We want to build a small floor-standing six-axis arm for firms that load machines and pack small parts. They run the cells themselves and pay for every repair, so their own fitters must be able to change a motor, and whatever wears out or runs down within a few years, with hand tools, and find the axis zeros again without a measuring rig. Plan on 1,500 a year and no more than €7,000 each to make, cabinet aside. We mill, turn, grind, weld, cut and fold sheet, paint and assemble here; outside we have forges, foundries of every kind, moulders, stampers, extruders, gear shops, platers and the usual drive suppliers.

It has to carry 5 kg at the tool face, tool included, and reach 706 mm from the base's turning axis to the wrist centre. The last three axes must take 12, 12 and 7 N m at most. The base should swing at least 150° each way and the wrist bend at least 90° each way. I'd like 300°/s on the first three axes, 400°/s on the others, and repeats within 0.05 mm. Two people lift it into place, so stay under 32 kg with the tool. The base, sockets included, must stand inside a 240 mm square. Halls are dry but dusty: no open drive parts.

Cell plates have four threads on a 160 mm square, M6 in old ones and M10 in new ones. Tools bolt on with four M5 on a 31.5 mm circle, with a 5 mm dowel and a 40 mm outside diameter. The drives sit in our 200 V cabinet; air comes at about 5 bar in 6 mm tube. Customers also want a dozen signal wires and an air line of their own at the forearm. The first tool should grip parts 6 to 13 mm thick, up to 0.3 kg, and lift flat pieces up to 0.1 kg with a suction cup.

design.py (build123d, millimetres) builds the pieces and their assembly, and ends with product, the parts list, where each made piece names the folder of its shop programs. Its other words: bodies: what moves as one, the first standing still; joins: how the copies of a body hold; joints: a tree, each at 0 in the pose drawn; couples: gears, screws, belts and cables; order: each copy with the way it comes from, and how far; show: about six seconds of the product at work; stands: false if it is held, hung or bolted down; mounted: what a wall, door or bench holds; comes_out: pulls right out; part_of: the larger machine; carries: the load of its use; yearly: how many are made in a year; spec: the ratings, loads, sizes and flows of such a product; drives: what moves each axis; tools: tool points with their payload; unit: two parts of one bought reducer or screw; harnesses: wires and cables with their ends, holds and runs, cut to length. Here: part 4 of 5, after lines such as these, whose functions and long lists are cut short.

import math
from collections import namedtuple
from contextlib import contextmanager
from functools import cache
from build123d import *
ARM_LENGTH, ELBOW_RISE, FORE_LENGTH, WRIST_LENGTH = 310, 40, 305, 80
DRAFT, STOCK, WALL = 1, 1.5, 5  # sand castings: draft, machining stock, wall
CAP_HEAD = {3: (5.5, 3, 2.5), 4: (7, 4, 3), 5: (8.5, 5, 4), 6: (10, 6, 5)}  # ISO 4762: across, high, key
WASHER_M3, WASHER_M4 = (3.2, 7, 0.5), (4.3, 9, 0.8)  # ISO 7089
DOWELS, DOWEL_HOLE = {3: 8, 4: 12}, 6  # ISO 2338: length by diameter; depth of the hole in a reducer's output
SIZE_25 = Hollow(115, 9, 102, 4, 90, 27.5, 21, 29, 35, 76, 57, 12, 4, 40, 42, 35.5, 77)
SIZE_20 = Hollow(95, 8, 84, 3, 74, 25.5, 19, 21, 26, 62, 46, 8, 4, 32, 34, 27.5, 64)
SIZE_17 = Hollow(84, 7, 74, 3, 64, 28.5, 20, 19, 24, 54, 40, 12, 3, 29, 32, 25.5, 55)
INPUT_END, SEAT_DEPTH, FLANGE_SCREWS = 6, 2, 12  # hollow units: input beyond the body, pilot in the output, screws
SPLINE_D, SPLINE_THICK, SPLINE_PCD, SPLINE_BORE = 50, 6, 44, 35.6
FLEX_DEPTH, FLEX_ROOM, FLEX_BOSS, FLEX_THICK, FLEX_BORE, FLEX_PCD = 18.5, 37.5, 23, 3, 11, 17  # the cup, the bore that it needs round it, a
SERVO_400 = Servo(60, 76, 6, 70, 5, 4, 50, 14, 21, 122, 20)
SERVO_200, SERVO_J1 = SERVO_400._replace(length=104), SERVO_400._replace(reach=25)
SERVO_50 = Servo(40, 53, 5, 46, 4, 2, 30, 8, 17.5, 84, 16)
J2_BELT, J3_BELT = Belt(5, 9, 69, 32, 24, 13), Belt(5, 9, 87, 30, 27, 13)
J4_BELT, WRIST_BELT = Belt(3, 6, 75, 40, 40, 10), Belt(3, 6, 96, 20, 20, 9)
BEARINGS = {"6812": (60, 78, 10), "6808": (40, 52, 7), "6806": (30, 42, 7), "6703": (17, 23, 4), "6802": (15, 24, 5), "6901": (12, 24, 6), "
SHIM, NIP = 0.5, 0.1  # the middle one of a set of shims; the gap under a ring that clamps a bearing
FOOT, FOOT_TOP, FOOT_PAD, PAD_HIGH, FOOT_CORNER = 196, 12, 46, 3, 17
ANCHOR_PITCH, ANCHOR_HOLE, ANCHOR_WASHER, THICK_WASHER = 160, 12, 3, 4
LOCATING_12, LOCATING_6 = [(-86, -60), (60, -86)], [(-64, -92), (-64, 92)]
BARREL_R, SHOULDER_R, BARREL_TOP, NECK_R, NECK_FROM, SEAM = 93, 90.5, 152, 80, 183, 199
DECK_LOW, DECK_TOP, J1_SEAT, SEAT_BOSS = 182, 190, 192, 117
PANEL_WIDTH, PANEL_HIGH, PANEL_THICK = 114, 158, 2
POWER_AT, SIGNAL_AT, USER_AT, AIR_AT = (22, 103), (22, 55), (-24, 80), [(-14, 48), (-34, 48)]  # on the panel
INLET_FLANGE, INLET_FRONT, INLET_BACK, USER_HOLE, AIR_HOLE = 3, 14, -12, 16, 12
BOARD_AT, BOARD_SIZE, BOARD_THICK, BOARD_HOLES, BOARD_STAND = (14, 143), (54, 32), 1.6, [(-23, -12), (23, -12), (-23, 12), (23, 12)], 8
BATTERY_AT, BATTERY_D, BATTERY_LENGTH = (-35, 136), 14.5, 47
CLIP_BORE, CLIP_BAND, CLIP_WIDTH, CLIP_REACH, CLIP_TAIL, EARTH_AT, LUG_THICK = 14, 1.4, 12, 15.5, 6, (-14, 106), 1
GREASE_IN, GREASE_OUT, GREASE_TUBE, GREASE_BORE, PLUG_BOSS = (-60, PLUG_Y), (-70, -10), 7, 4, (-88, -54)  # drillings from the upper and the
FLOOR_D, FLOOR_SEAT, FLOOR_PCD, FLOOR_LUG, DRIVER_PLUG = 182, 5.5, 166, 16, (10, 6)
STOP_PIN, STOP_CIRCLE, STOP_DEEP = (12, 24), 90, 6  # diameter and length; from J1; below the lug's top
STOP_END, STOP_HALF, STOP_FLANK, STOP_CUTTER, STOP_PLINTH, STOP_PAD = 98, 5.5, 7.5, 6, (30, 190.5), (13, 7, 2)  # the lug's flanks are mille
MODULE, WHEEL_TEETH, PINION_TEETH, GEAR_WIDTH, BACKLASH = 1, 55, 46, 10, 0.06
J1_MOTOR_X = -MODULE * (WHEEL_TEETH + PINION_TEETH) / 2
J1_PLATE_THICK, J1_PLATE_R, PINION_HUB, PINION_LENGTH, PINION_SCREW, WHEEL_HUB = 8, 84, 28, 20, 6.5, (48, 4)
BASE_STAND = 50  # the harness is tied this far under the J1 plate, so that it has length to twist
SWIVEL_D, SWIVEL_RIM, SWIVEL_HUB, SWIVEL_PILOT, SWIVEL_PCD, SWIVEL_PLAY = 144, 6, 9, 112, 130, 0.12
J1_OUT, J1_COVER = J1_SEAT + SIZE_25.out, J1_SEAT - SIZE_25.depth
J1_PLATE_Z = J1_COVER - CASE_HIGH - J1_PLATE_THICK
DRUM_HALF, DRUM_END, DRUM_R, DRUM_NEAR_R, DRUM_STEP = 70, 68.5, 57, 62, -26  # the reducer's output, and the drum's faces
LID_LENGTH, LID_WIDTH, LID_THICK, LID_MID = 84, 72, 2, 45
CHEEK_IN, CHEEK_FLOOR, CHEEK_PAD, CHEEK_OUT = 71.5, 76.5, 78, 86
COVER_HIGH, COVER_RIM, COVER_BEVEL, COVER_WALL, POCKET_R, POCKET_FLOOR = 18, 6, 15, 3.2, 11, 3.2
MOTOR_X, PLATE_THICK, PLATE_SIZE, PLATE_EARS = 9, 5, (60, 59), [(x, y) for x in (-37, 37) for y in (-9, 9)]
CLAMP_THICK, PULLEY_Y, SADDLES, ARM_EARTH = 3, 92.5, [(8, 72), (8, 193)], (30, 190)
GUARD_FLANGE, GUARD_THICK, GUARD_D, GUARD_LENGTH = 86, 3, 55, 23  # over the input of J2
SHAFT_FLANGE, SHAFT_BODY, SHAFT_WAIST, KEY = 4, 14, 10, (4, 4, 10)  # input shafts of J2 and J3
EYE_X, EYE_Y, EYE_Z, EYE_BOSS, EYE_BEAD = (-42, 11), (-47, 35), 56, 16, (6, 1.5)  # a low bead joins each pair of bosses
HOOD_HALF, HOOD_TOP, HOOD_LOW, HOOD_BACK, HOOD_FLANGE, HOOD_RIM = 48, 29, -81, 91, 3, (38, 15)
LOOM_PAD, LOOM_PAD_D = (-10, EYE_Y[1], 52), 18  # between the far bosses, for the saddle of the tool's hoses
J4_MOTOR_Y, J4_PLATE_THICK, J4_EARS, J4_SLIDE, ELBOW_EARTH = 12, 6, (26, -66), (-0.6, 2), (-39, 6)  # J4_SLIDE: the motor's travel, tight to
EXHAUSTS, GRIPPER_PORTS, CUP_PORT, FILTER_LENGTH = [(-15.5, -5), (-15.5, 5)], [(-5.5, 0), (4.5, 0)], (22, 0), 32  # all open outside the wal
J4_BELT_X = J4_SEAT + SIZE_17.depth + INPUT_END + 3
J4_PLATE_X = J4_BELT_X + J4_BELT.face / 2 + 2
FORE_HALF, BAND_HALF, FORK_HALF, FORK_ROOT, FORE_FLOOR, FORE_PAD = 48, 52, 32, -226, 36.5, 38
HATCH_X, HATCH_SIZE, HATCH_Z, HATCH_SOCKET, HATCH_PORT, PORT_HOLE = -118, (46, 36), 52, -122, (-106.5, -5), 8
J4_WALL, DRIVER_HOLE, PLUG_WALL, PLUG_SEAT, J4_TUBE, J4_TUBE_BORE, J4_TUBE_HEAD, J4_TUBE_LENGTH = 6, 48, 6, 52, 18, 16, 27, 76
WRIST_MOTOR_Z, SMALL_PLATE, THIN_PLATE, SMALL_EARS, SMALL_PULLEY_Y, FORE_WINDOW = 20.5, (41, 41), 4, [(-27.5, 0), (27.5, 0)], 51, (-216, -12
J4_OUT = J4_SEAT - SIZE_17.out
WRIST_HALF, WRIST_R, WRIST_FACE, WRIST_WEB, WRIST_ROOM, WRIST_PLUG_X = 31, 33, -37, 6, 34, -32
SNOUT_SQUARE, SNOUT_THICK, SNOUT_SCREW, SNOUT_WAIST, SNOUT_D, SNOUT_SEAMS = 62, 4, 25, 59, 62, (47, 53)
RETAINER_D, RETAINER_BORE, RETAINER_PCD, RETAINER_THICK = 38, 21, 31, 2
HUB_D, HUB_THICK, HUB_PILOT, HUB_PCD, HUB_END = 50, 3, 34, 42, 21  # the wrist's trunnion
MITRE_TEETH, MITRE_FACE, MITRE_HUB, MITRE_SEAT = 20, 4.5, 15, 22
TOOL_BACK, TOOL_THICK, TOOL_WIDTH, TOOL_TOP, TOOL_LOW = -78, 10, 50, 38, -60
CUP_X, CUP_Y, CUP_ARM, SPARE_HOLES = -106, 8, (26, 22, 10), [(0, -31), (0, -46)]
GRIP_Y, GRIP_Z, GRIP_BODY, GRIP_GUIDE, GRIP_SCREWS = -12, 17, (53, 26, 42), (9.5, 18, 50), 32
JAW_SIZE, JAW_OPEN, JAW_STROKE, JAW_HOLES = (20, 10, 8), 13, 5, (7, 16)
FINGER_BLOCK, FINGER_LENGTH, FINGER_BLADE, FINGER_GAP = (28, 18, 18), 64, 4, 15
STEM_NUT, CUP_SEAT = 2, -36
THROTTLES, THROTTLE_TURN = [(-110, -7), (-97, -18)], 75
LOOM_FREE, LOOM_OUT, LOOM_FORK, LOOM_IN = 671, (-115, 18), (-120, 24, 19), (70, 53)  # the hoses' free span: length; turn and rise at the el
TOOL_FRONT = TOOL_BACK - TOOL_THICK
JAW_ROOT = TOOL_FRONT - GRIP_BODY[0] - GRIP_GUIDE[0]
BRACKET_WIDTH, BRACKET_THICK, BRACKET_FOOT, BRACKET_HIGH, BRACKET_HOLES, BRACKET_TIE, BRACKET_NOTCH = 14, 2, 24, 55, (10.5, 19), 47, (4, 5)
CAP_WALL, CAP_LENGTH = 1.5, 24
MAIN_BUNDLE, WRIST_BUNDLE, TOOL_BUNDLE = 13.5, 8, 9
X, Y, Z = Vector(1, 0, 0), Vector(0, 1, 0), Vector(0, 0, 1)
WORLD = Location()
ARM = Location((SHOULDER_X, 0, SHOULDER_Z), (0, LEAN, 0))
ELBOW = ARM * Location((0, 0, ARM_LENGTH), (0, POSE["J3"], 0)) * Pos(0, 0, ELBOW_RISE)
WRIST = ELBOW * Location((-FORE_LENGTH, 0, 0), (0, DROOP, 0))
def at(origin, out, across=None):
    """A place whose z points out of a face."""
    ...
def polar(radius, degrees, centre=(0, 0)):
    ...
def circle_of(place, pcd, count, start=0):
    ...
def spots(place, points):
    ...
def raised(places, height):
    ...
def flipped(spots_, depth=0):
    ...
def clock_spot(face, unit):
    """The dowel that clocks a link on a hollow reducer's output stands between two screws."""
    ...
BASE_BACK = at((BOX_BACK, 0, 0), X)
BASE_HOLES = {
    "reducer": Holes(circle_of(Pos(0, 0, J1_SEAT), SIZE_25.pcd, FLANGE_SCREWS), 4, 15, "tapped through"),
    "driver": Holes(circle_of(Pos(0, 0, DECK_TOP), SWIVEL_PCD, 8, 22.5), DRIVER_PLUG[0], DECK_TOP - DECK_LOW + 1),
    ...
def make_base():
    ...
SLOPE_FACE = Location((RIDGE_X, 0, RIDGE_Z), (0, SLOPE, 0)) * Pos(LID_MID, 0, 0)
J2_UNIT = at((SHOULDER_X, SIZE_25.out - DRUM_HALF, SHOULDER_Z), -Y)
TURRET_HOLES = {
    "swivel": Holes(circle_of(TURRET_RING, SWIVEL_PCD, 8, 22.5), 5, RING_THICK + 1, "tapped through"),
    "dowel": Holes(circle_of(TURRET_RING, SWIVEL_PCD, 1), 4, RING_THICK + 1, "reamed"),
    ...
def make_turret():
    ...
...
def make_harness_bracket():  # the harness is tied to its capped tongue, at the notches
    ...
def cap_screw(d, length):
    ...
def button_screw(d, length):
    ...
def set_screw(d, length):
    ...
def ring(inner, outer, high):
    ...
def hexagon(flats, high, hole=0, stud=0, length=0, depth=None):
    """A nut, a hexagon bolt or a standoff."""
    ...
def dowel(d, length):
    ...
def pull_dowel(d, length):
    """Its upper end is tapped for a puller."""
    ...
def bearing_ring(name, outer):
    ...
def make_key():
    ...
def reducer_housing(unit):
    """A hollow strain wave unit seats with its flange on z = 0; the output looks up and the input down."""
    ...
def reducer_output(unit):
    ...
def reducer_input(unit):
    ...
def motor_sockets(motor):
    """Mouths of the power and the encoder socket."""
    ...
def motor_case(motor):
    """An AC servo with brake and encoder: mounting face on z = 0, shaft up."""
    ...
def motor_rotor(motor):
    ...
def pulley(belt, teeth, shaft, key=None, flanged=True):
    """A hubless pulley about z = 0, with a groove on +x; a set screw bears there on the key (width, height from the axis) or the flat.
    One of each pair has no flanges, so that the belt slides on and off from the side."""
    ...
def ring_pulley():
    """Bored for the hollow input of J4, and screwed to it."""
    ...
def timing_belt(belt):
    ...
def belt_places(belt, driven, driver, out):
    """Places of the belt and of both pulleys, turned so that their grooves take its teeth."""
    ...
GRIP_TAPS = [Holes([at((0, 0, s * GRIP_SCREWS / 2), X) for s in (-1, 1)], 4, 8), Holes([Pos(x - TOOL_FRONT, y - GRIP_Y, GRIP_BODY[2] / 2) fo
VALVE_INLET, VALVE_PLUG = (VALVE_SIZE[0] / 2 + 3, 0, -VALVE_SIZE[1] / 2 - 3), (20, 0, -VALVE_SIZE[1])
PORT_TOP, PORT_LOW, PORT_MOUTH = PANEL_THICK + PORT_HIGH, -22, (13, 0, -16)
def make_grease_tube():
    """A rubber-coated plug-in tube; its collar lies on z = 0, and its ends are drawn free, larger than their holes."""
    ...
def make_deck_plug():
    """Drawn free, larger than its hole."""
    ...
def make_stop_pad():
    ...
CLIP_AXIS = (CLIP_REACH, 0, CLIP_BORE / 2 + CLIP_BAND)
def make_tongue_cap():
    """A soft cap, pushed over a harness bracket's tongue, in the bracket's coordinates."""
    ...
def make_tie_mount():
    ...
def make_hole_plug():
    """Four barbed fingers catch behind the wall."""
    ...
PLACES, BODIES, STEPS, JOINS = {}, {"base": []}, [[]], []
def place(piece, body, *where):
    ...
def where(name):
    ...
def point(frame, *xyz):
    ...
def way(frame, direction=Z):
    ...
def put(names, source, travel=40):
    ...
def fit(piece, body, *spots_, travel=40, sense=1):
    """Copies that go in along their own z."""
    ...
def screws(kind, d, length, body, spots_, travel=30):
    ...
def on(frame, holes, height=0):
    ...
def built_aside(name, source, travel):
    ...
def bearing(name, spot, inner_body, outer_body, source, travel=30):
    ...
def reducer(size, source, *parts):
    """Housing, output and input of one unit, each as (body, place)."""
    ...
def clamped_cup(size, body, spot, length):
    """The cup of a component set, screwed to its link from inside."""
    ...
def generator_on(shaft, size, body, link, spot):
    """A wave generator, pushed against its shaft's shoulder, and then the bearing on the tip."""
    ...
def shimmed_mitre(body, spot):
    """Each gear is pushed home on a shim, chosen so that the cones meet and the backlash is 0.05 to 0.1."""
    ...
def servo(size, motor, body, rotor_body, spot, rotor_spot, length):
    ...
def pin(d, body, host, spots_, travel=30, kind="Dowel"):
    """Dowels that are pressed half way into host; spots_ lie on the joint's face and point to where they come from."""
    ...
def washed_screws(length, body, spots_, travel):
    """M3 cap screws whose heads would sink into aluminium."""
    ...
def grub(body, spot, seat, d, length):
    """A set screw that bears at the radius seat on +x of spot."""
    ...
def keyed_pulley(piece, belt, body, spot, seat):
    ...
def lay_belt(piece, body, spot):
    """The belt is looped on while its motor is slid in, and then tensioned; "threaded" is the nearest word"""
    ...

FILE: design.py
def bracket(body, spot, length, under=False):
    with built_aside(f"bracket {len(PLACES.get('Tongue cap', [])) + 1}", way(spot, -Z if under else Z), 70):
        strip, cap = fit("Harness bracket", body, spot), fit("Tongue cap", body, spot, travel=30)
    JOINS.append([cap, strip, "press"])
    seats = [spot * Pos(x, 0, BRACKET_THICK) for x in BRACKET_HOLES]
    screws("Button", 4, length, body, flipped(seats, BRACKET_THICK) if under else seats, 60)
    return cap


def clinch(piece, body, plate, spots_):
    """Standoffs or studs that are pressed into a sheet."""
    names = place(piece, body, *spots_)
    JOINS.extend([name, plate, "press"] for name in names)
    return put(names, way(spots_[0], -Z), 15)


def turn_of(spot, frame):
    """The angle of a place's x about the z of frame."""
    x = Vector(way(spot, X))
    return math.degrees(math.atan2(x.dot(Vector(way(frame, Y))), x.dot(Vector(way(frame, X)))))


UNITS, MOTORS, WHEELS = {}, {}, {}  # by axis: (housing, output, input); (case, rotor); (driven, driver, belt)

# ---- J1
fit("Base", "base", WORLD)
ANCHORS = [Pos(p.position.X, p.position.Y, FOOT_TOP) for p in BASE_HOLES["anchor"].places]
J1_UNIT, SWIVEL = Pos(0, 0, J1_SEAT), Pos(0, 0, J1_OUT)
UNITS["J1"] = reducer(25, Z, ("base", J1_UNIT), ("turret", J1_UNIT), ("J1 input", J1_UNIT))
screws("Cap", 4, 20, "base", on(WORLD, BASE_HOLES["reducer"], SIZE_25.thick))
for s in (-1, 1):
    JOINS.append([fit("Stop pad", "base", at((STOP_CIRCLE, s * STOP_HALF, SEAM - STOP_PAD[1] / 2), s * Y), travel=30), "Base-1", "glue"])
pin(4, "turret", UNITS["J1"][1], clock_spot(SWIVEL, SIZE_25))
fit("Swivel flange", "turret", SWIVEL)
screws("Cap", 4, 14, "turret", on(SWIVEL, SWIVEL_HOLES["output"]))
pin(4, "turret", "Swivel flange-1", on(SWIVEL, SWIVEL_HOLES["turret dowel"]))
TURRET_TIE = bracket("turret", SWIVEL * TURRET_BRACKET, 8)
with built_aside("turret with its stop pin", Z, 110):
    fit("Turret", "turret", WORLD)
    JOINS.append([fit("Stop pin", "turret", flipped([Pos(-STOP_CIRCLE, 0, SEAM - STOP_DEEP + STOP_PIN[1])])[0]), "Turret-1", "glue"])  # with retaining compound
screws("Cap", 5, 16, "turret", on(WORLD, TURRET_HOLES["swivel"], SWIVEL_RIM), 240)
fit("Deck plug", "base", *on(WORLD, BASE_HOLES["driver"], DECK_LOW - DECK_TOP), travel=200, sense=-1)
JOINS += [[f"Deck plug-{k + 1}", "Base-1", "press"] for k in range(len(PLACES["Deck plug"]))]
WHEEL = Pos(0, 0, J1_COVER - INPUT_END + SEAT_DEPTH - WHEEL_TOP)
fit("Swivel wheel", "J1 input", WHEEL, travel=180, sense=-1)
screws("Cap", 3, 16, "J1 input", on(WHEEL, WHEEL_HOLES["screw"]), 180)
J1_PLATE, CASE = Pos(0, 0, J1_PLATE_Z), Pos(0, 0, J1_PLATE_Z + J1_PLATE_THICK)
PINION = Location((J1_MOTOR_X, 0, WHEEL.position.Z + GEAR_WIDTH - PINION_LENGTH), (0, 0, 180))
with built_aside("J1 drive", -Z, 240):
    fit("Swivel motor plate", "base", J1_PLATE)
    JOINS.append([fit("Base tube", "base", J1_PLATE, travel=100, sense=-1), "Swivel motor plate-1", "press"])
    MOTORS["J1"] = servo("400 W long", SERVO_J1, "base", "J1 rotor", J1_PLATE * J1_MOTOR, J1_PLATE * J1_MOTOR * Rot(0, 0, 180), 12)
    JOINS.append([fit("Swivel pinion", "J1 rotor", PINION), MOTORS["J1"][1], "glue"])
    grub("J1 rotor", PINION * Pos(0, 0, PINION_SCREW), MOTOR_KEY_TOP, 4, 5)
    fit("Standoff M4x50", "base", *flipped(on(J1_PLATE, J1_PLATE_HOLES["bracket"]), J1_PLATE_THICK), travel=60)
    BASE_TIE = bracket("base", J1_PLATE * BASE_BRACKET, 8)
    screws("Set", 5, 5, "base", flipped(on(J1_PLATE, J1_PLATE_HOLES["drain"]), J1_PLATE_THICK))
    pin(4, "base", "Swivel motor plate-1", on(J1_PLATE, J1_PLATE_HOLES["dowel"]), 100)
    fit("Gear case", "base", CASE, travel=100)
    screws("Set", 5, 5, "base", [CASE * DUCT])
    fit("Grease tube", "base", *spots(CASE * CASE_TOP, (GREASE_IN, GREASE_OUT)), travel=80)
screws("Cap", 4, 40, "base", flipped(on(J1_PLATE, J1_PLATE_HOLES["case"]), J1_PLATE_THICK), 180)
screws("Set", 8, 8, "base", on(WORLD, BASE_HOLES["plug"]))

# ---- J2 and J3: the reducer lies in the drum, its output carries the near cheek
NEAR, FAR, UP_ARM = way(ARM, -Y), way(ARM, Y), way(ARM, Z)
ARM_BELTS = {axis: [ARM * p for p in belt_places(belt, (0, -PULLEY_Y, z), (MOTOR_X, -PULLEY_Y, motor.position.Z), -Y)]
             for axis, belt, (z, _), motor in zip(("J2", "J3"), (J2_BELT, J3_BELT), ARM_JOINTS, BIG_MOTORS)}
GUARD = flipped([J2_UNIT], SIZE_25.depth)[0]


def fill_drum(axis, size, unit, z, body, frame, seat, holes, length):
    drive_side = ARM_BELTS[axis][1] * Pos(0, 0, unit.depth + INPUT_END - shaft_reach(unit))
    with built_aside(f"{axis} reducer", NEAR, 90):
        UNITS[axis] = reducer(size, NEAR, (body, frame * seat), ("lower arm", ARM * at((0, unit.out - DRUM_HALF, z), -Y)), (f"{axis} input", drive_side))
        if axis == "J2":
            fit("Shaft guard", body, GUARD)
            screws("Button", 4, 10, body, on(GUARD, GUARD_HOLES["screw"]))
    screws("Cap", holes.d, length, body, on(frame, holes, unit.thick))
    rings = bearing("6812", ARM * at((0, DRUM_END, z), -Y), "lower arm", body, FAR)
    JOINS.append([rings[1], f"{body.capitalize()}-1", "press"])
    return rings[0]


def join_cheeks(axis, name, unit, z, inner_ring):
    near, far, shaft = ARM * at((0, -CHEEK_PAD, z), -Y), ARM * at((0, CHEEK_PAD, z), Y), ARM_BELTS[axis][1] * Pos(0, 0, -shaft_reach(unit))
    pin(4, "lower arm", UNITS[axis][1], clock_spot(near * Pos(0, 0, -CHEEK_WEB), unit), kind="Pull dowel")  # it has to come out before the fork can
    fit(f"{name} ring", "lower arm", near)
    screws("Cap", 4, 16, "lower arm", on(near, centring_holes(unit)["screw"]))
    spindle = fit(f"{name} shaft", f"{axis} input", shaft, travel=200, sense=-1)
    screws("Cap", 3, 8, f"{axis} input", on(shaft, shaft_holes(unit)["screw"]), 120)
    if axis == "J2":
        JOINS.append([fit("Hole plug", "turret", GUARD * Pos(0, 0, GUARD_LENGTH), travel=110), "Shaft guard-1", "snap"])
    rings = bearing("6901", near * Pos(0, 0, CLAMP_THICK - BEARINGS["6901"][2]), f"{axis} input", "lower arm", NEAR)
    trunnion = fit("Trunnion", "lower arm", far)
    screws("Button", 4, 10, "lower arm", on(far, TRUNNION_HOLES["screw"]))
    JOINS.extend([[rings[0], spindle, "press"], [inner_ring, trunnion, "glue"]])


def drive_arm(axis, belt, size, motor, spot):
    loop, driven, driver = ARM_BELTS[axis]
    fit("Key", f"{axis} input", driven * at((KEY_SEAT, 0, 0), X, Z), travel=15)
    big = keyed_pulley(f"{axis} reducer pulley", belt, f"{axis} input", driven, KEY_SEAT + KEY[1])
    with built_aside(f"{axis} motor", NEAR, 150):
        fit("Arm motor plate", "lower arm", ARM * spot)
        MOTORS[axis] = servo(size, motor, "lower arm", f"{axis} rotor", ARM * spot, driver * Pos(0, 0, CHEEK_PAD - PULLEY_Y), 12)
        small = keyed_pulley(f"{axis} motor pulley", belt, f"{axis} rotor", driver, MOTOR_KEY_TOP)
    screws("Button", 4, 12, "lower arm", on(ARM, ARM_HOLES[f"{axis} plate"], PLATE_THICK))
    WHEELS[axis] = big, small, lay_belt(f"{axis} belt", "lower arm", loop)


J2_RING = fill_drum("J2", 25, SIZE_25, 0, "turret", WORLD, J2_UNIT, TURRET_HOLES["reducer"], 20)
put(place("Lower arm", "lower arm", ARM), UP_ARM, 150)
join_cheeks("J2", "Shoulder", SIZE_25, 0, J2_RING)
AHEAD, BEHIND = way(ELBOW, -X), way(ELBOW, X)
J4_LOOP, J4_DRIVEN, J4_DRIVER = (ELBOW * p for p in belt_places(J4_BELT, *[(J4_BELT_X, *p) for p in ((0, 0), J4_MOTOR_AT)], X))
with built_aside("elbow", UP_ARM, 160):
    fit("Elbow", "elbow", ELBOW)
    with built_aside("J4 reducer", AHEAD, 70):
        UNITS["J4"] = reducer(17, AHEAD, ("elbow", ELBOW * J4_UNIT), ("forearm", ELBOW * J4_UNIT), ("J4 input", flipped([J4_DRIVEN], 3 + INPUT_END + SIZE_17.depth)[0]))
        fit("J4 reducer pulley", "J4 input", J4_DRIVEN)
        screws("Cap", 3, 12, "J4 input", circle_of(J4_DRIVEN * Pos(0, 0, 5), SIZE_17.end_pcd, 6))
    screws("Cap", 3, 14, "elbow", on(ELBOW, ELBOW_HOLES["J4 reducer"], SIZE_17.thick))
    J3_RING = fill_drum("J3", 20, SIZE_20, ARM_LENGTH, "elbow", ELBOW, J3_UNIT, ELBOW_HOLES["J3 reducer"], 16)
join_cheeks("J3", "Elbow", SIZE_20, ARM_LENGTH, J3_RING)
drive_arm("J2", J2_BELT, "400 W", SERVO_400, BIG_MOTORS[0])
drive_arm("J3", J3_BELT, "200 W", SERVO_200, BIG_MOTORS[1])
fit("Tie mount", "lower arm", *on(ARM, ARM_HOLES["saddle"]))
screws("Button", 4, 8, "lower arm", on(ARM, ARM_HOLES["saddle"], 2))

# ---- J4
ROLL_PLATE = ELBOW * at((J4_PLATE_X, 0, 0), X)
J4_LAID = lay_belt("J4 belt", "elbow", J4_LOOP)
with built_aside("J4 motor", BEHIND, 100):
    fit("Roll motor plate", "elbow", ROLL_PLATE)
    MOTORS["J4"] = servo("50 W", SERVO_50, "elbow", "J4 rotor", ROLL_PLATE * at((*J4_MOTOR_AT, J4_PLATE_THICK), -Z, X), flipped([J4_DRIVER], J4_BELT_X - J4_PLATE_X - J4_PLATE_THICK)[0], 10)
    J4_PULLEY = keyed_pulley("J4 motor pulley", J4_BELT, "J4 rotor", flipped([J4_DRIVER])[0], SERVO_50.shaft / 2 - FLAT_DEPTH)
fit("Plain washer M4", "elbow", *on(ELBOW, ELBOW_HOLES["motor plate"], J4_PLATE_THICK), travel=90)
screws("Cap", 4, 16, "elbow", on(ELBOW, ELBOW_HOLES["motor plate"], J4_PLATE_THICK + WASHER_M4[2]), 90)
WHEELS["J4"] = "J4 reducer pulley-1", J4_PULLEY, J4_LAID
VALVES = ELBOW * VALVE * Pos(0, 0, -WALL)
STEPS[-1].append({"put": place("Valve block", "elbow", VALVES), "path": [[5 * v for v in BEHIND], [14 * v for v in NEAR], [95 * v for v in BEHIND]]})
screws("Cover", 4, 12, "elbow", on(ELBOW, ELBOW_HOLES["valve"]))
fit("Silencer", "elbow", *spots(VALVES, EXHAUSTS))
fit("Vacuum filter", "elbow", VALVES * Pos(*CUP_PORT) * Rot(0, 0, 15))
fit("Elbow fitting", "elbow", *[spot * Rot(0, 0, -55) for spot in spots(VALVES, GRIPPER_PORTS)])
ELBOW_TIE, ROLL_TIE = (bracket("elbow", ELBOW * spot, 8) for spot in ELBOW_BRACKETS)

# ---- Forearm and wrist
NOSE, CROSS_AXIS = WRIST * at((0, 0, 0), -X), WRIST * at((0, 0, 0), Y, -X)
WRIST_BELTS = {axis: [ELBOW * p for p in belt_places(WRIST_BELT, (-FORE_LENGTH, s * SMALL_PULLEY_Y, 0), (WRIST_MOTOR_X, s * SMALL_PULLEY_Y, motor.position.Z), s * Y)]
               for axis, s, motor in zip(("J5", "J6"), (-1, 1), SMALL_MOTORS)}
CROSS = WRIST_BELTS["J6"][1] * Pos(0, 0, -SMALL_PULLEY_Y)
MITRE = NOSE * Rot(0, 0, 180 / MITRE_TEETH - turn_of(CROSS, CROSS_AXIS))
BEND, TWIST = WRIST_BELTS["J5"][1] * Pos(0, 0, -BEND_PULLEY), MITRE * J6_SET
pin(3, "forearm", UNITS["J4"][1], flipped(on(ELBOW, FORE_HOLES["dowel"])))
with built_aside("forearm with its tube", AHEAD, 90):
    put(place("Forearm", "forearm", ELBOW), AHEAD)
    JOINS.append([fit("Roll tube", "forearm", ELBOW * at((J4_OUT - J4_WALL, 0, 0), X)), "Forearm-1", "press"])
washed_screws(12, "forearm", flipped(on(ELBOW, FORE_HOLES["output"]), J4_WALL), 270)
JOINS.append([fit("Hole plug", "forearm", ELBOW * PLUG_FRONT, travel=130), "Forearm-1", "snap"])
with built_aside("wrist housing", way(WRIST, -X), 100):
    fit("Wrist housing", "wrist", WRIST)
    WRIST_RINGS = [bearing(name, WRIST * at((0, s * WRIST_HALF, 0), -s * Y), "forearm", "wrist", source) for name, s, source in (("6806", 1, FAR), ("6808", -1, NEAR))]
    JOINS += [[outer, "Wrist housing-1", "press"] for _, outer in WRIST_RINGS]
with built_aside("cross shaft", FAR, 60):
    JOINS.append([WRIST_RINGS[0][0], fit("Wrist trunnion", "forearm", ELBOW * J5_HUB), "glue"])
    fit("Wave washer", "forearm", ELBOW * J5_HUB * Pos(0, 0, HUB_FLOOR))
    with built_aside("cross shaft with its outer bearing", FAR, 50):
        fit("Cross shaft", "J6 cross shaft", CROSS)
        JOINS.append([bearing("688", ELBOW * J5_HUB * Pos(0, 0, HUB_THICK - SMALL_WIDE), "J6 cross shaft", "forearm", NEAR, 40)[0], "Cross shaft-1", "press"])
    JOINS.append([bearing("688", ELBOW * J5_HUB * Pos(0, 0, HUB_LOW), "J6 cross shaft", "forearm", NEAR)[0], "Cross shaft-1", "press"])
    MITRE_WHEEL = shimmed_mitre("J6 cross shaft", CROSS)
screws("Button", 3, 8, "forearm", on(ELBOW * J5_HUB, HUB_HOLES["screw"]))
J5_CUP = clamped_cup("14-80", "wrist", WRIST * WRIST_PAD * Pos(0, 0, FLEX_DEPTH), 12)
fit("Wrist shim", "forearm", ELBOW * J5_SET * Pos(0, 0, SLEEVE_STEP - SHIM))  # chosen so that the wrist has no end play between its two bearings
fit("Bend sleeve", "forearm", ELBOW * J5_SET)
J5_RING = fit("Reducer 14-80 spline", "forearm", ELBOW * J5_SET)
with built_aside("bend shaft", NEAR, 50):
    fit("Bend shaft", "J5 input", BEND)
    JOINS.append([bearing("6703", BEND * Pos(0, 0, BEND_BEARING), "J5 input", "forearm", NEAR)[0], "Bend shaft-1", "press"])
    UNITS["J5"] = J5_RING, J5_CUP, generator_on("Bend shaft-1", "14-80", "J5 input", "wrist", BEND)
fit("Bend cap", "forearm", ELBOW * J5_PAD)
screws("Cap", 3, 12, "forearm", on(ELBOW * J5_PAD, BEND_HOLES["screw"], -CAP_HEAD[3][1]))
with built_aside("twist shaft", way(NOSE), 50):
    fit("Twist shaft", "J6 input", TWIST)
    JOINS.append([bearing("6802", NOSE * Pos(0, 0, MITRE_SEAT), "J6 input", "wrist", way(NOSE), 40)[0], "Twist shaft-1", "press"])
    MITRE_PINION = shimmed_mitre("J6 input", MITRE)
fit("Bearing retainer", "wrist", NOSE * Pos(0, 0, RETAINER_Z))
screws("Button", 3, 6, "wrist", on(WRIST, WRIST_HOLES["retainer"], NIP + RETAINER_THICK), 40)
J6_GENERATOR = generator_on("Twist shaft-1", "14-50", "J6 input", "flange", TWIST)
with built_aside("nose", way(NOSE), 50):
    fit("Wrist nose", "wrist", NOSE)
    bearing("crossed roller", NOSE * Pos(0, 0, ROLLER_BACK), "flange", "wrist", way(NOSE))
    fit("Nose ring", "wrist", NOSE)
    screws("Cover", 3, 8, "wrist", on(NOSE, NOSE_RING_HOLES["screw"]))
    JOINS.append([fit("Flange seal", "wrist", NOSE * Pos(0, 0, SEAL_BACK)), "Nose ring-1", "press"])
    with built_aside("tool flange with its dowel", way(NOSE), 40):
        fit("Tool flange", "flange", NOSE)
        JOINS.append([fit("Dowel", "flange", NOSE * FLANGE_HOLES["dowel"].places[0] * Pos(0, 0, -6)), "Tool flange-1", "press"])
        fit("Flange shim", "flange", NOSE * Pos(0, 0, ROLLER_FRONT), travel=20, sense=-1)  # chosen so that hub and flange nip the inner ring by 0.01 to 0.02 as they meet
    fit("Twist hub", "flange", NOSE, sense=-1)
    J6_CUP = clamped_cup("14-50", "flange", NOSE * J6_SET, 16)
    UNITS["J6"] = fit("Reducer 14-50 spline", "wrist", NOSE * J6_SET), J6_CUP, J6_GENERATOR
    screws("Cap", 3, 12, "wrist", on(NOSE, SNOUT_HOLES["spline"], SPLINE_THICK))
screws("Cap", 4, 10, "wrist", on(WRIST, WRIST_HOLES["nose"], SNOUT_THICK), 50)
screws("Cover", 3, 8, "wrist", on(WRIST, WRIST_HOLES["plug"], -WRIST_HOLES["plug seat"].depth))
for axis, motor, body, piece, shaft in zip(("J5", "J6"), SMALL_MOTORS, ("J5 input", "J6 cross shaft"), ("J5 reducer pulley", "Cross shaft pulley"), (2 * WAVE_SEAT, 2 * CROSS_R)):
    loop, driven, driver = WRIST_BELTS[axis]
    driven_pulley = keyed_pulley(piece, WRIST_BELT, body, driven, shaft / 2 - FLAT_DEPTH)
    with built_aside(f"{axis} motor", way(ELBOW * motor), 110):
        fit("Wrist motor plate", "forearm", ELBOW * motor)
        MOTORS[axis] = servo("50 W", SERVO_50, "forearm", f"{axis} rotor", ELBOW * motor, driver * Pos(0, 0, FORE_PAD - SMALL_PULLEY_Y), 10)
        motor_pulley = keyed_pulley("Wrist motor pulley", WRIST_BELT, f"{axis} rotor", driver, SERVO_50.shaft / 2 - FLAT_DEPTH)
    screws("Button", 4, 10, "forearm", on(ELBOW, FORE_HOLES[f"{axis} plate"], THIN_PLATE))
    WHEELS[axis] = driven_pulley, motor_pulley, lay_belt("Wrist belt", "forearm", loop)
FORE_TIE = bracket("forearm", ELBOW * FORE_BRACKET, 8, under=True)

# ---- The harness is laid now; then come its earth screws, the sockets and the covers
ALL_BUILT = STEPS[-1][-1]["put"][0]
EARTH_PADS = {"turret": SWIVEL * SWIVEL_HOLES["earth"].places[0], "lower arm": ARM * ARM_HOLES["earth"].places[0],
              "elbow": ELBOW * ELBOW_HOLES["earth"].places[0], "forearm": ELBOW * FORE_HOLES["earth"].places[0]}
EARTH_SCREWS = {link: screws("Button", 4, 8, link, raised([pad], LUG_THICK), 80) for link, pad in EARTH_PADS.items()}
HATCH, PANEL = ELBOW * Pos(HATCH_X, 0, HATCH_Z), BASE_BACK
ARM_SOCKET, AIR_PORT = ELBOW * Pos(HATCH_SOCKET, 0, HATCH_Z), ELBOW * Location((*HATCH_PORT, HATCH_Z), (0, 0, 180))


def bulkhead(piece, nut, body, *seats):
    fit(piece, body, *raised(seats, PANEL_THICK))
    fit(nut, body, *flipped([s * Rot(0, 0, 30) for s in seats]))


with built_aside("socket plate", way(HATCH), 40):
    fit("Socket plate", "forearm", HATCH)
    bulkhead("User socket", "Panel nut M16", "forearm", ARM_SOCKET)
    fit("Air port", "forearm", AIR_PORT, sense=-1)
    fit("Stem nut", "forearm", AIR_PORT * Pos(0, 0, PANEL_THICK))
    screws("Button", 5, 5, "forearm", raised([AIR_PORT], PORT_TOP))  # blanks the port until it is used
screws("Plate", 3, 8, "forearm", on(ELBOW, FORE_HOLES["hatch"], PANEL_THICK))
BOARD = flipped([PANEL * Pos(*BOARD_AT)], BOARD_STAND)[0]
CLIP, EARTH = flipped([PANEL * Location(CLIP_AT, 180), PANEL * Pos(*EARTH_AT)])
PANEL_FACE = PANEL * Pos(0, 0, PANEL_THICK)
with built_aside("connector plate", X, 50):
    SHEET = fit("Connector plate", "base", PANEL)
    for piece, points in (("Board standoff", BOARD_POSTS), ("Earth stud", [EARTH_AT]), ("Clip stud", [CLIP_AT])):
        clinch(piece, "base", SHEET, flipped(spots(PANEL_FACE, points)))
    for piece, (_, centre) in INLETS.items():
        fit(piece, "base", PANEL * Pos(*centre), sense=-1)
    screws("Button", 3, 6, "base", spots(PANEL_FACE, INLET_SCREWS))
    bulkhead("User socket", "Panel nut M16", "base", PANEL * Pos(*USER_AT))
    bulkhead("Air union", "Panel nut M12", "base", *spots(PANEL, AIR_AT))
    fit("Battery board", "base", BOARD)
    screws("Button", 3, 6, "base", spots(BOARD * Pos(0, 0, BOARD_THICK), BOARD_HOLES))
    with built_aside("battery", -X, 30):
        fit("Battery clip", "base", CLIP)
        JOINS.append([fit("Battery", "base", CLIP * at(CLIP_AXIS, Y), travel=50), "Battery clip-1", "clamp"])
    fit("Clip washer", "base", CLIP * Pos(0, 0, 2 * CLIP_BAND))
    fit("Lock nut M5", "base", CLIP * Pos(0, 0, 2 * CLIP_BAND + 1))
    EARTH_NUT = fit("Lock nut M4", "base", EARTH * Pos(0, 0, LUG_THICK))
screws("Cover", 4, 8, "base", on(WORLD, BASE_HOLES["panel"], PANEL_THICK))
fit("Base floor", "base", Pos(0, 0, FLOOR_SEAT - PANEL_THICK), sense=-1)
screws("Button", 4, 8, "base", on(WORLD, BASE_HOLES["floor"], PANEL_THICK))
fit("Turret cover", "turret", SLOPE_FACE)

screws("Cover", 4, 10, "turret", on(WORLD, TURRET_HOLES["lid"], LID_THICK))
for piece, s, holes in (("Belt cover", -1, "near cover"), ("Harness cover", 1, "far cover")):
    fit(piece, "lower arm", ARM * at((0, s * CHEEK_OUT, 0), s * Y, -s * X))
    fit("Washer M5", "lower arm", *on(ARM, ARM_HOLES[holes], POCKET_FLOOR))
    screws("Cover", 5, 10, "lower arm", on(ARM, ARM_HOLES[holes], POCKET_FLOOR + 1))
put(place("Elbow cover", "elbow", ELBOW), BEHIND, 50)
fit("Washer M4", "elbow", *on(ELBOW, ELBOW_HOLES["hood"], HOOD_FLANGE), travel=50)
screws("Cover", 4, 10, "elbow", on(ELBOW, ELBOW_HOLES["hood"], HOOD_FLANGE + WASHER_M4[2]), 50)
LOOM_TIE = fit("Tie mount", "elbow", ELBOW * Pos(*LOOM_PAD) * Rot(0, 0, LOOM_OUT[0] - 90))
screws("Button", 4, 8, "elbow", on(ELBOW, ELBOW_HOLES["saddle"], 2))
for s, holes in ((-1, "near cover"), (1, "far cover")):
    fit("Forearm cover", "forearm", ELBOW * at((0, s * FORE_HALF, 0), s * Y))
    screws("Cover", 4, 8, "forearm", on(ELBOW, FORE_HOLES[holes], COVER_WALL))
EYES = [ELBOW * Location((EYE_X[0], EYE_Y[1], EYE_Z)), ELBOW * Location((EYE_X[1], EYE_Y[0], EYE_Z), (0, 0, 90))]
for body, spot in zip(("front eyebolt", "rear eyebolt"), EYES):
    fit("Eyebolt", body, spot)

# ---- Tool
GRIP, STEM = WRIST * Pos(TOOL_FRONT, GRIP_Y, GRIP_Z), WRIST * Pos(CUP_X, CUP_Y, TOOL_LOW + CUP_ARM[2])
JAWS = {"upper jaw": GRIP * Pos(JAW_ROOT - TOOL_FRONT, 0, 0), "lower jaw": GRIP * Location((JAW_ROOT - TOOL_FRONT, 0, 0), (180, 0, 0))}
THROTTLE_PLACES = [GRIP * p * Rot(0, 0, THROTTLE_TURN) for p in GRIP_TAPS[1].places]
with built_aside("tool", way(NOSE), 30):
    fit("Tool plate", "flange", WRIST)
    put(place("Gripper", "flange", GRIP) + [place("Gripper jaw", body, root * Pos(0, 0, JAW_OPEN))[0] for body, root in JAWS.items()], way(NOSE))
    put(place("Cup arm", "flange", WRIST), way(NOSE))
    screws("Cap", 4, 10, "flange", on(WRIST, TOOL_HOLES["head"], -TOOL_HOLES["head"].depth))
screws("Cap", 5, 8, "flange", on(WRIST, TOOL_HOLES["flange head"], -TOOL_HOLES["flange head"].depth), 20)
for body, root in JAWS.items():
    fit("Finger", body, root * Pos(-1, 0, FINGER_GAP / 2))
    screws("Cap", 3, 12, body, on(root * Pos(-1, 0, FINGER_GAP / 2), FINGER_HOLES["screw"]))
fit("Throttle", "flange", *THROTTLE_PLACES)
with built_aside("suction stem", way(STEM, -Z), 40):
    fit("Cup stem", "flange", STEM)
    fit("Stem nut", "flange", STEM * Pos(0, 0, -CUP_ARM[2] - STEM_NUT))
    JOINS.append([fit("Suction cup", "flange", STEM * Pos(0, 0, CUP_SEAT), sense=-1), "Cup stem-1", "snap"])
fit("Stem nut", "flange", STEM, travel=23)

# ---- Anchors; they go on into the cell's floor plate, and are drawn down to its face
fit("Anchor washer", "base", *ANCHORS[:2])
fit("Broad anchor washer", "base", *ANCHORS[2:])
for x, pair in ((-1, ANCHORS[:2]), (1, ANCHORS[2:])):
    STEPS[-1].append({"put": place("Anchor bolt", "base", *raised(pair, ANCHOR_WASHER)), "path": [[0, 0, 30], [200 * x, 0, 0]]})
LOCATING_BOLT = Pos(*LOCATING_12[0], FOOT_TOP)
fit("Thick washer", "base", LOCATING_BOLT)
STEPS[-1].append({"put": place("Locating bolt", "base", LOCATING_BOLT * Pos(0, 0, THICK_WASHER)), "path": [[0, 0, 30], [-200, 0, 0]]})


# The servo drives, the supplies and the stop circuit are in the controller's cabinet (200 V, 1 kVA); its cables end at the two inlets.
#   Motors     200 V three-phase, one drive each: J1 and J2 2.8 A (8.5 peak), J3 1.6 A (5.8), J4 to J6 0.6 A (2.1); power inlet 1 to 36
#   Earth      power inlet 37 to the connector plate and base; 38 to 41 to bare pads on turret, lower arm, elbow and forearm, 0.05 ohms at most
#   Brakes     24 V, 0.3 A each, from the cabinet's brake outputs; power inlet
#   Encoders   5 V, 0.15 A each, on two wires, and a thin screened data pair; signal inlet 1 to 30, where each screen has a pin
#   Back-up    3.6 V, 25 uA each, from the cell through a fuse, a diode and 47 ohms on the battery board
#   Valves     24 V, 0.05 A a coil, from three of the cabinet's outputs; signal inlet 31 to 34
#   User       15 wires, 0.3 A each, from the base's socket to the forearm's
#   Air        two inlets for 6 mm hose, 0.49 MPa; 4 mm hoses go on to the forearm's port and to the valve block, and three from there to the gripper and the cup
#   Stop       two channels in the cabinet open the drives' contactors and drop the brakes' supply
# The power inlet's size 16 contacts take the wires of J1 to J3 and two earths; its size 20 contacts take the rest, none under AWG 24.
# All that shares the bundle is insulated for 600 V. Over J1 to J4 it lies loose in braid, and is tied with the joint at mid-travel, so that it twists alike both ways.
# At J1 and J4 it runs straight along the axis between its ties. The hoses bear less twist: they pass those ties, and lie free for 380 mm or more.
# The wrist's harness and hose part from the arm's under the elbow's cover, so that the J4 belt can be changed there.
# The leads to the connector plate let it come 80 mm off, to change the cell.
SERVOS = {"J1": SERVO_J1, "J2": SERVO_400, "J3": SERVO_200, "J4": SERVO_50, "J5": SERVO_50, "J6": SERVO_50}
PHASES = {SERVO_J1: ("AWG20", 2.8), SERVO_400: ("AWG20", 2.8), SERVO_200: ("AWG20", 1.6), SERVO_50: ("AWG24", 0.6)}
ARM_AXES, WRIST_AXES, DATA_PAIR, HOSE = ("J1", "J2", "J3", "J4"), ("J5", "J6"), 1.8, 4
USER_WIRES, USER_BACK, UNION_BACK = 15, -10, -14


def end(copy, by, mouth, out, **more):
    """A plug, terminal or fitting at a point of a copy, given in the copy's own coordinates."""
    return {"on": copy, "by": by, "at": point(where(copy), *mouth), "out": way(where(copy), out), **more}


def motor_plugs(axis):
    case = MOTORS[axis][0]
    return {f"{axis} {use}": end(case, by, mouth, X, row=way(where(case), Y), keyed=f"axis label {axis}")
            for use, by, mouth in zip(("power", "encoder"), ("Micro-Fit 2x3", "JST GH 7"), motor_sockets(SERVOS[axis]))}


def panel_plug(copy, panel, by, back, amps, key):
    return {**end(copy, by, (0, 0, back), -Z), "on": panel, "drawn": copy, "amps": amps, "keyed": key, "fitted_in_place": True}


def earth_lug(link, out):
    return end(EARTH_SCREWS[link], "ring M4", (0, 0, -LUG_THICK), out, row=way(EARTH_PADS[link]), after=EARTH_SCREWS[link])


def tie(copy, spot, along):
    return {"tie": copy, "at": point(where(copy), *spot), "along": way(where(copy), along)}


def beside_edge(bundle):
    """Where a bundle lies that is tied aslant to the edge of a bracket's tongue."""
    return BRACKET_THICK / 2, BRACKET_WIDTH / 2 + CAP_WALL + bundle / 2, BRACKET_TIE


def breakout(frame, spot, along):
    return {"at": point(frame, *spot), "along": way(frame, along)}


def through(frame, *spots_):
    return [point(frame, *spot) for spot in spots_]


def flex(size, colour):
    return f"{size} PTFE flex 600 V {colour}"


def leads(cores, start, finish):
    """Single wires on pins that follow one another; start and finish are (end, first pin)."""
    return [[net, f"{start[0]}.{start[1] + n}", f"{finish[0]}.{finish[1] + n}", flex(gauge, colour), amps] for n, (net, gauge, colour, amps) in enumerate(cores)]


Pins = namedtuple("Pins", "power supply data back_up")
AT_INLETS = {axis: Pins(("power inlet", 6 * k + 1), ("signal inlet", 5 * k + 1), ("signal inlet", 5 * k + 3), ("back-up", 2 * k + 1)) for k, axis in enumerate(SERVOS)}
AT_ELBOW = {axis: Pins(("wrist power", 6 * k + 1), *(("wrist signal", 7 * k + n) for n in (1, 3, 6))) for k, axis in enumerate(WRIST_AXES)}
AT_MOTORS = {axis: Pins((f"{axis} power", 1), *((f"{axis} encoder", n) for n in (1, 3, 6))) for axis in SERVOS}
ARM_LEGS = [(axis, AT_INLETS[axis], AT_ELBOW.get(axis, AT_MOTORS[axis])) for axis in SERVOS]
WRIST_LEGS = [(axis, AT_ELBOW[axis], AT_MOTORS[axis]) for axis in WRIST_AXES]
USER_CORES, USER_PINS, FOREARM_PE = [(f"USER {n + 1}", "AWG28", "yellow", 0.3) for n in range(USER_WIRES)], ("wrist signal", 15), "wrist power.13"


def axis_wires(axis, start, finish):
    size, amps = PHASES[SERVOS[axis]]
    power = [*((f"{axis} {phase}", size, colour, amps) for phase, colour in (("U", "red"), ("V", "white"), ("W", "blue"))), ("PE", size, "green-yellow", 0),
             (f"{axis} BRAKE+", "AWG24", "brown", 0.3), (f"{axis} BRAKE-", "AWG24", "black", 0.3)]
    return [*leads(power, start.power, finish.power), *leads([(f"{axis} 5V", "AWG26", "pink", 0.15), (f"{axis} 0V", "AWG26", "black", 0.15)], start.supply, finish.supply),
            *leads([("VBAT", "AWG28", "orange", 0.001), ("GND", "AWG28", "grey", 0.001)], start.back_up, finish.back_up)]


def data_pair(axis, start, finish):
    cores = [("DATA+", "blue", 0.02), ("DATA-", "white", 0.02), ("SCREEN", "bare", 0)]
    return {"kind": "3x0.08 screened robot cable 600 V, one twisted pair and drain", "d": DATA_PAIR, "from": start.data[0], "to": finish.data[0],
            "cores": [[f"{axis} {net}", str(start.data[1] + n), str(finish.data[1] + n), colour, amps] for n, (net, colour, amps) in enumerate(cores)]}


def inline_plugs(other, sense):
    """One half of the two plug pairs and of the hose union under the elbow's cover."""
    return {name: {"by": by, "body": "elbow", "at": point(ELBOW, *spot), "out": way(ELBOW, sense * out), "row": way(ELBOW, X), "mates": f"{other}.{name}"}
            for name, by, spot, out in (("wrist power", "Micro-Fit 2x7", (56, -6, -13), Y), ("wrist signal", "DF11 2x15", (56, -6, -23), Y), ("wrist air", "fitting", (56, 16, 18), Y))}


def hose(colour, start, finish):
    return {"kind": f"PU hose {HOSE}x2.5 {colour}", "d": HOSE, "from": start, "to": finish}


def beside_tongue(bundle):
    return -CAP_WALL - bundle / 2, 0, BRACKET_TIE


ON_SADDLE = (0, 0, 5 + MAIN_BUNDLE / 2)
EARTH_LUGS = {f"{link} earth": earth_lug(link, out) for link, out in zip(EARTH_PADS, (Y, Y, X, -X))}
ARM_HARNESS = {
    "name": "Arm",
    "after": ALL_BUILT,
    "ends": {
        "power inlet": panel_plug("Cable inlet-1", "Connector plate-1", "M23 41", INLET_BACK, 7.5, "shell 22"),
        "signal inlet": panel_plug("Signal inlet-1", "Connector plate-1", "M23 41", INLET_BACK, 7.5, "shell 20"),
        "user in": panel_plug("User socket-2", "Connector plate-1", "push-pull 15", USER_BACK, 2, "on the base"),
        "earth": end("Earth stud-1", "ring M4", (0, 0, PANEL_THICK), Vector(*polar(1, 75)), row=way(EARTH)),
        **{name: lug for name, lug in EARTH_LUGS.items() if name != "forearm earth"},
        "back-up": {"board": "Battery board-1", "ref": "J3"},
        "valves": end("Valve block-1", "JST PH 4", VALVE_PLUG, -Z, row=way(VALVES, Y)),
        **{f"air {k} in": end(f"Air union-{k}", "fitting", (0, 0, UNION_BACK), -Z) for k in (1, 2)},
        "valve air": end("Valve block-1", "fitting", VALVE_INLET, X),
        **{name: plug for axis in ARM_AXES for name, plug in motor_plugs(axis).items()},
        **inline_plugs("Wrist", 1),
    },
    "holds": {
        "base": tie(BASE_TIE, beside_tongue(MAIN_BUNDLE), Z),
        "turret": tie(TURRET_TIE, beside_tongue(MAIN_BUNDLE), Z),
        "low saddle": tie("Tie mount-1", ON_SADDLE, Y),
        "arm": breakout(ARM, (SADDLES[0][0], CHEEK_PAD + ON_SADDLE[2], 130), Z),
        "high saddle": tie("Tie mount-2", ON_SADDLE, Y),
        "elbow": tie(ELBOW_TIE, beside_tongue(MAIN_BUNDLE), Z),
    },
    "runs": [
        {"via": ["power inlet", 200, *through(WORLD, (62, 42, 100), (58, 52, 55), (40, 24, 14)), "base"], "cover": "ties"},
        {"via": ["signal inlet", 205, *through(WORLD, (58, 14, 66), (52, -20, 70), (66, -24, 36), (40, -4, 14)), "base"], "cover": "ties"},
        {"via": ["user in", 190, *through(WORLD, (68, -30, 90), (45, -50, 70), (40, -24, 14)), "base"], "cover": "ties"},
        {"via": ["back-up", 235, *through(WORLD, (62, -4, 122), (56, -34, 90), (72, -8, 40), (40, 4, 14)), "base"], "cover": "ties"},
        ["power inlet", 80, *through(WORLD, (74, 8, 92), (82, -4, 72)), "earth"],
        ["air 1 in", 380, *through(WORLD, (60, -20, 44), (44, -50, 30), (6, -44, 40), (-4, -10, 90), (-4, -6, 140), (-4, -6, 215)), "turret"],
        ["air 2 in", 385, *through(WORLD, (60, -40, 44), (40, -60, 24), (0, -50, 36), (-8, -8, 90), (-7, -2, 140), (-7, -2, 215)), "turret"],
        ["base", 55, *through(WORLD, (-8, -8, 16)), "J1 power"], ["base", 65, *through(WORLD, (-8, 8, 16)), "J1 encoder"],
        {"via": ["base", 241, *through(WORLD, (4, 2, 140), (-2, 4, 215)), "turret",
                 245, *through(WORLD, (-48, 30, 298)), *through(ARM, (0, 45, -16), (4, 76, -4), (8, 90, 25)), "low saddle"], "cover": "braid"},
        ["low saddle", 58, "arm", 64, "high saddle"],
        {"via": ["high saddle", 220, *through(ARM, (28, 90, ARM_LENGTH - 45), (0, 74, ARM_LENGTH + 6)), *through(ELBOW, (0, 48, -28)), "elbow"], "cover": "braid"},
        ["turret", 115, *through(WORLD, (8, 26, 250), (36, 40, 236)), "turret earth"], ["arm", 60, "lower arm earth"],
        *(["arm", length, *through(ARM, (-20, 62, z)), f"{axis} {use}"] for axis, z, length in (("J2", J2_MOTOR_Z + 8, 90), ("J3", J3_MOTOR_Z, 115)) for use in ("power", "encoder")),
        ["elbow", 45, *through(ELBOW, (60, 39, -34)), "J4 power"], ["elbow", 65, *through(ELBOW, (60, 39, -34)), "J4 encoder"],
        ["elbow", 100, *through(ELBOW, (64, 38, 0)), "valve air"], ["elbow", 75, *through(ELBOW, (66, 36, -2)), "wrist air"],
        ["elbow", 105, *through(ELBOW, (58, 28, -2), (30, 16, 18)), "valves"], ["elbow", 115, *through(ELBOW, (74, 14, -14), (72, -14, -2)), "elbow earth"],
        ["elbow", 50, "wrist power"], ["elbow", 50, "wrist signal"],
    ],
    "wires": [
        *(wire for leg_ in ARM_LEGS for wire in axis_wires(*leg_)),
        ["PE", "power inlet.37", "earth.1", flex("AWG16", "green-yellow")],
        *(["PE", f"power inlet.{n}", finish, flex("AWG20", "green-yellow")] for n, finish in enumerate(("turret earth.1", "lower arm earth.1", "elbow earth.1", FOREARM_PE), 38)),
        *leads([(net, "AWG26", "violet", 0.1) for net in ("VALVES 24V", "OPEN", "CLOSE", "VACUUM")], ("signal inlet", 31), ("valves", 1)),
        *leads(USER_CORES, ("user in", 1), USER_PINS),
    ],
    "cables": [*(data_pair(*leg_) for leg_ in ARM_LEGS), hose("blue", "air 1 in", "valve air"), hose("red", "air 2 in", "wrist air")],
}
WRIST_PLUGS = inline_plugs("Arm", -1)
WRIST_HARNESS = {
    "name": "Wrist",
    "after": ALL_BUILT,
    "ends": {
        **WRIST_PLUGS,
        "user out": panel_plug("User socket-1", "Socket plate-1", "push-pull 15", USER_BACK, 2, "on the forearm"),
        "forearm earth": EARTH_LUGS["forearm earth"],
        "port": end("Air port-1", "fitting", PORT_MOUTH, X),
        **{name: plug for axis in WRIST_AXES for name, plug in motor_plugs(axis).items()},
    },
    "holds": {"roll": tie(ROLL_TIE, beside_tongue(WRIST_BUNDLE), Z), "forearm": tie(FORE_TIE, beside_edge(WRIST_BUNDLE), 0.2 * Z - X)},
    "runs": [
        *([f"wrist {use}", length, *through(ELBOW, (60, -34, -6), (72, -14, 2)), "roll"] for use, length in (("power", 80), ("signal", 90))),
        {"via": ["roll", 207, *through(ELBOW, (-16, 0, 0), (-86, 0, 0)), "forearm"], "cover": "braid"},
        *(["forearm", length, *through(ELBOW, (-162, -s * 24, -s * 12)), f"{axis} {use}"]
          for axis, s, lengths in (("J5", -1, (60, 75)), ("J6", 1, (50, 60))) for use, length in zip(("power", "encoder"), lengths)),
        ["forearm", 90, *through(ELBOW, (-164, -6, 8), (-150, 10, 14), (-132, 6, 20)), "user out"], ["forearm", 90, *through(ELBOW, (-162, 10, 10), (-142, 34, 14)), "forearm earth"],
        ["wrist air", 385, *through(ELBOW, (56, -28, 18), (34, -44, 20), (12, -26, 12), (-16, -5, 0), (-86, -5, 0), (-140, -20, 0), (-166, -16, 18), (-152, -6, 35)), "port"],
    ],
    "wires": [*(wire for leg_ in WRIST_LEGS for wire in axis_wires(*leg_)), ["PE", FOREARM_PE, "forearm earth.1", flex("AWG20", "green-yellow")], *leads(USER_CORES, USER_PINS, ("user out", 1))],
    "cables": [*(data_pair(*leg_) for leg_ in WRIST_LEGS), hose("red", "wrist air", "port")],
}
CELL_LEAD = {
    "name": "Cell lead",
    "after": EARTH_NUT,
    "ends": {"cell": end("Battery-1", "lead", (0, 0, -BATTERY_LENGTH / 2), -Z), "plug": {"board": "Battery board-1", "ref": "J1"}},
    "runs": [["cell", 125, *through(WORLD, (78, -30, 104), (72, -4, 140)), "plug"]],
    "wires": [["CELL", "cell.1", "plug.1", "AWG26 red", 0.001], ["GND", "cell.2", "plug.2", "AWG26 black", 0.001]],
}
# The tool's hoses rise from the valves to a saddle beside the front eye; the eye itself carries nothing, so that it can come out
# From there they span free to the gripper's far side: past the eye, down onto the forearm and up again beside the wrist.
# The span swings out to either side in an S, with the 260 mm that J4 and J6 wind round the arm at the ends of their ranges
# They part close to the axis of J6 and ahead of the tool plate, where they clear the forearm when the wrist folds
OVER_FOREARM = [(-32, -20, 74), (-64, -72, 73), (-117, -98, 65), (-172, -77, 56), (-202, -25, 53), (-212, 35, 58), (-229, 91, 74), (-271, 126, 97), (-325, 112, 113), (-365, 67, 107)]


def heading(turn, rise):
    return Vector(*polar(math.cos(math.radians(rise)), turn), math.sin(math.radians(rise)))


TOOL_HOSES = {
    "name": "Tool hoses",
    "ends": {
        **{f"valve {k}": end(f"Elbow fitting-{k}", "fitting", (12, 0, 10.5), X) for k in (1, 2)},
        "valve 3": end("Vacuum filter-1", "fitting", (FILTER_LENGTH, 0, 10.5), X),
        **{f"gripper {k}": end(f"Throttle-{k}", "fitting", (13, 0, 8), X) for k in (1, 2)},
        "cup": end("Cup stem-1", "fitting", (0, 0, 22), Z),
    },
    "holds": {"saddle": tie(LOOM_TIE, (0, 0, 5 + TOOL_BUNDLE / 2), heading(90, LOOM_OUT[1])), "fork": breakout(WRIST, LOOM_FORK, heading(*LOOM_IN))},
    "runs": [
        ["valve 1", 53, *through(ELBOW, (-3, 59, 52)), "saddle"], ["valve 2", 54, *through(ELBOW, (4, 59, 52)), "saddle"],
        ["valve 3", 115, *through(ELBOW, (61, 64, 24), (48, 64, 42), (14, 59, 53)), "saddle"],
        {"via": ["saddle", LOOM_FREE, *through(ELBOW, *OVER_FOREARM), "fork"], "cover": "ties"},
        ["fork", 104, *through(WRIST, (-133, 15, 4), (-144, 18, 16), (-134, 26, 35), (-112, 23, 45)), "gripper 1"],
        ["fork", 94, *through(WRIST, (-118, 15, 1), (-102, 14, 3), (-92, 18, 18), (-91, 14, 37)), "gripper 2"],
        ["fork", 55, *through(WRIST, (-119, 14, 1), (-109, 7, -10)), "cup"],
    ],
    "cables": [hose("black", f"valve {k}", finish) for k, finish in enumerate(("gripper 1", "gripper 2", "cup"), 1)],
}
HARNESSES = [ARM_HARNESS, WRIST_HARNESS, CELL_LEAD, TOOL_HOSES]


def copies(piece, shape):
    return [spot * shape for spot in PLACES[piece]]


if __name__ == "__main__":
    assembly = Compound(children=[
        *copies("Base", make_base()),  # Base
        *copies("Reducer 25 housing", reducer_housing(SIZE_25)),  # Reducer 25 housing
        *copies("Reducer 25 output", reducer_output(SIZE_25)),  # Reducer 25 output
        *copies("Reducer 25 input", reducer_input(SIZE_25)),  # Reducer 25 input
        *copies("Cap screw M4x20", cap_screw(4, 20)),  # Cap screw M4x20
        *copies("Stop pad", make_stop_pad()),  # Stop pad
        *copies("Stop pin", pull_dowel(*STOP_PIN)),  # Stop pin
        *copies("Dowel 4x12", dowel(4, DOWELS[4])),  # Dowel 4x12
        *copies("Cap screw M4x16", cap_screw(4, 16)),  # Cap screw M4x16
        *copies("Swivel flange", make_swivel_flange()),  # Swivel flange
        *copies("Cap screw M4x14", cap_screw(4, 14)),  # Cap screw M4x14
        *copies("Button screw M4x8", button_screw(4, 8)),  # Button screw M4x8
        *copies("Harness bracket", make_harness_bracket()),  # Harness bracket
        *copies("Tongue cap", make_tongue_cap()),  # Tongue cap
        *copies("Turret", make_turret()),  # Turret
        *copies("Cap screw M5x16", cap_screw(5, 16)),  # Cap screw M5x16
        *copies("Deck plug", make_deck_plug()),  # Deck plug
        *copies("Swivel wheel", make_swivel_wheel()),  # Swivel wheel
        *copies("Cap screw M3x12", cap_screw(3, 12)),  # Cap screw M3x12
        *copies("Swivel motor plate", make_swivel_motor_plate()),  # Swivel motor plate
        *copies("Base tube", make_base_tube()),  # Base tube
        *copies("Motor 400 W long", motor_case(SERVO_J1)),  # Motor 400 W long
        *copies("Rotor 400 W long", motor_rotor(SERVO_J1)),  # Rotor 400 W long
        *copies("Motor 400 W", motor_case(SERVO_400)),  # Motor 400 W
        *copies("Rotor 400 W", motor_rotor(SERVO_400)),  # Rotor 400 W
        *copies("Cap screw M5x12", cap_screw(5, 12)),  # Cap screw M5x12
        *copies("Swivel pinion", make_swivel_pinion()),  # Swivel pinion
        *copies("Set screw M4x5", set_screw(4, 5)),  # Set screw M4x5
        *copies("Standoff M4x50", hexagon(7, BASE_STAND, 4, 4, 8, 8)),  # Standoff M4x50
        *copies("Set screw M5x5", set_screw(5, 5)),  # Set screw M5x5
        *copies("Gear case", make_gear_case()),  # Gear case
        *copies("Grease tube", make_grease_tube()),  # Grease tube
        *copies("Cap screw M4x40", cap_screw(4, 40)),  # Cap screw M4x40
        *copies("Set screw M8x8", set_screw(8, 8)),  # Set screw M8x8
        *copies("Shaft guard", make_shaft_guard()),  # Shaft guard
        *copies("Button screw M4x10", button_screw(4, 10)),  # Button screw M4x10
        *copies("Bearing 6812 inner ring", bearing_ring("6812", outer=False)),  # Bearing 6812 inner ring
        *copies("Bearing 6812 outer ring", bearing_ring("6812", outer=True)),  # Bearing 6812 outer ring
        *copies("Lower arm", make_lower_arm()),  # Lower arm
        *copies("Pull dowel 4x12", pull_dowel(4, DOWELS[4])),  # Pull dowel 4x12
        *copies("Shoulder ring", make_shoulder_ring()),  # Shoulder ring
        *copies("Shoulder shaft", make_shoulder_shaft()),  # Shoulder shaft
        *copies("Cap screw M3x8", cap_screw(3, 8)),  # Cap screw M3x8
        *copies("Hole plug", make_hole_plug()),  # Hole plug
        *copies("Bearing 6901 inner ring", bearing_ring("6901", outer=False)),  # Bearing 6901 inner ring
        *copies("Bearing 6901 outer ring", bearing_ring("6901", outer=True)),  # Bearing 6901 outer ring
        *copies("Trunnion", make_trunnion()),  # Trunnion
        *copies("Elbow", make_elbow()),  # Elbow
        *copies("Reducer 17 housing", reducer_housing(SIZE_17)),  # Reducer 17 housing
        *copies("Reducer 17 output", reducer_output(SIZE_17)),  # Reducer 17 output
        *copies("Reducer 17 input", reducer_input(SIZE_17)),  # Reducer 17 input
        *copies("Reducer 20 housing", reducer_housing(SIZE_20)),  # Reducer 20 housing
        *copies("Reducer 20 output", reducer_output(SIZE_20)),  # Reducer 20 output
        *copies("Reducer 20 input", reducer_input(SIZE_20)),  # Reducer 20 input
        *copies("Cap screw M3x14", cap_screw(3, 14)),  # Cap screw M3x14
        *copies("Cap screw M3x16", cap_screw(3, 16)),  # Cap screw M3x16
        *copies("Elbow ring", make_elbow_ring()),  # Elbow ring
        *copies("Elbow shaft", make_elbow_shaft()),  # Elbow shaft
        *copies("Key", make_key()),  # Key

        *copies("J2 reducer pulley", pulley(J2_BELT, J2_BELT.driven, 12, (KEY[0], KEY_SEAT + KEY[1]), flanged=False)),  # J2 reducer pulley
        *copies("Arm motor plate", make_arm_motor_plate()),  # Arm motor plate
        *copies("J2 motor pulley", pulley(J2_BELT, J2_BELT.driver, SERVO_400.shaft, (MOTOR_KEY, MOTOR_KEY_TOP))),  # J2 motor pulley
        *copies("Button screw M4x12", button_screw(4, 12)),  # Button screw M4x12
        *copies("J2 belt", timing_belt(J2_BELT)),  # J2 belt
        *copies("J3 reducer pulley", pulley(J3_BELT, J3_BELT.driven, 12, (KEY[0], KEY_SEAT + KEY[1]), flanged=False)),  # J3 reducer pulley
        *copies("Motor 200 W", motor_case(SERVO_200)),  # Motor 200 W
        *copies("Rotor 200 W", motor_rotor(SERVO_200)),  # Rotor 200 W
        *copies("J3 motor pulley", pulley(J3_BELT, J3_BELT.driver, SERVO_200.shaft, (MOTOR_KEY, MOTOR_KEY_TOP))),  # J3 motor pulley
        *copies("J3 belt", timing_belt(J3_BELT)),  # J3 belt
        *copies("Tie mount", make_tie_mount()),  # Tie mount
        *copies("J4 reducer pulley", ring_pulley()),  # J4 reducer pulley
        *copies("J4 belt", timing_belt(J4_BELT)),  # J4 belt
        *copies("Plain washer M4", ring(*WASHER_M4)),  # Plain washer M4
        *copies("Roll motor plate", make_roll_motor_plate()),  # Roll motor plate
        *copies("Motor 50 W", motor_case(SERVO_50)),  # Motor 50 W
        *copies("Rotor 50 W", motor_rotor(SERVO_50)),  # Rotor 50 W
        *copies("Cap screw M4x10", cap_screw(4, 10)),  # Cap screw M4x10
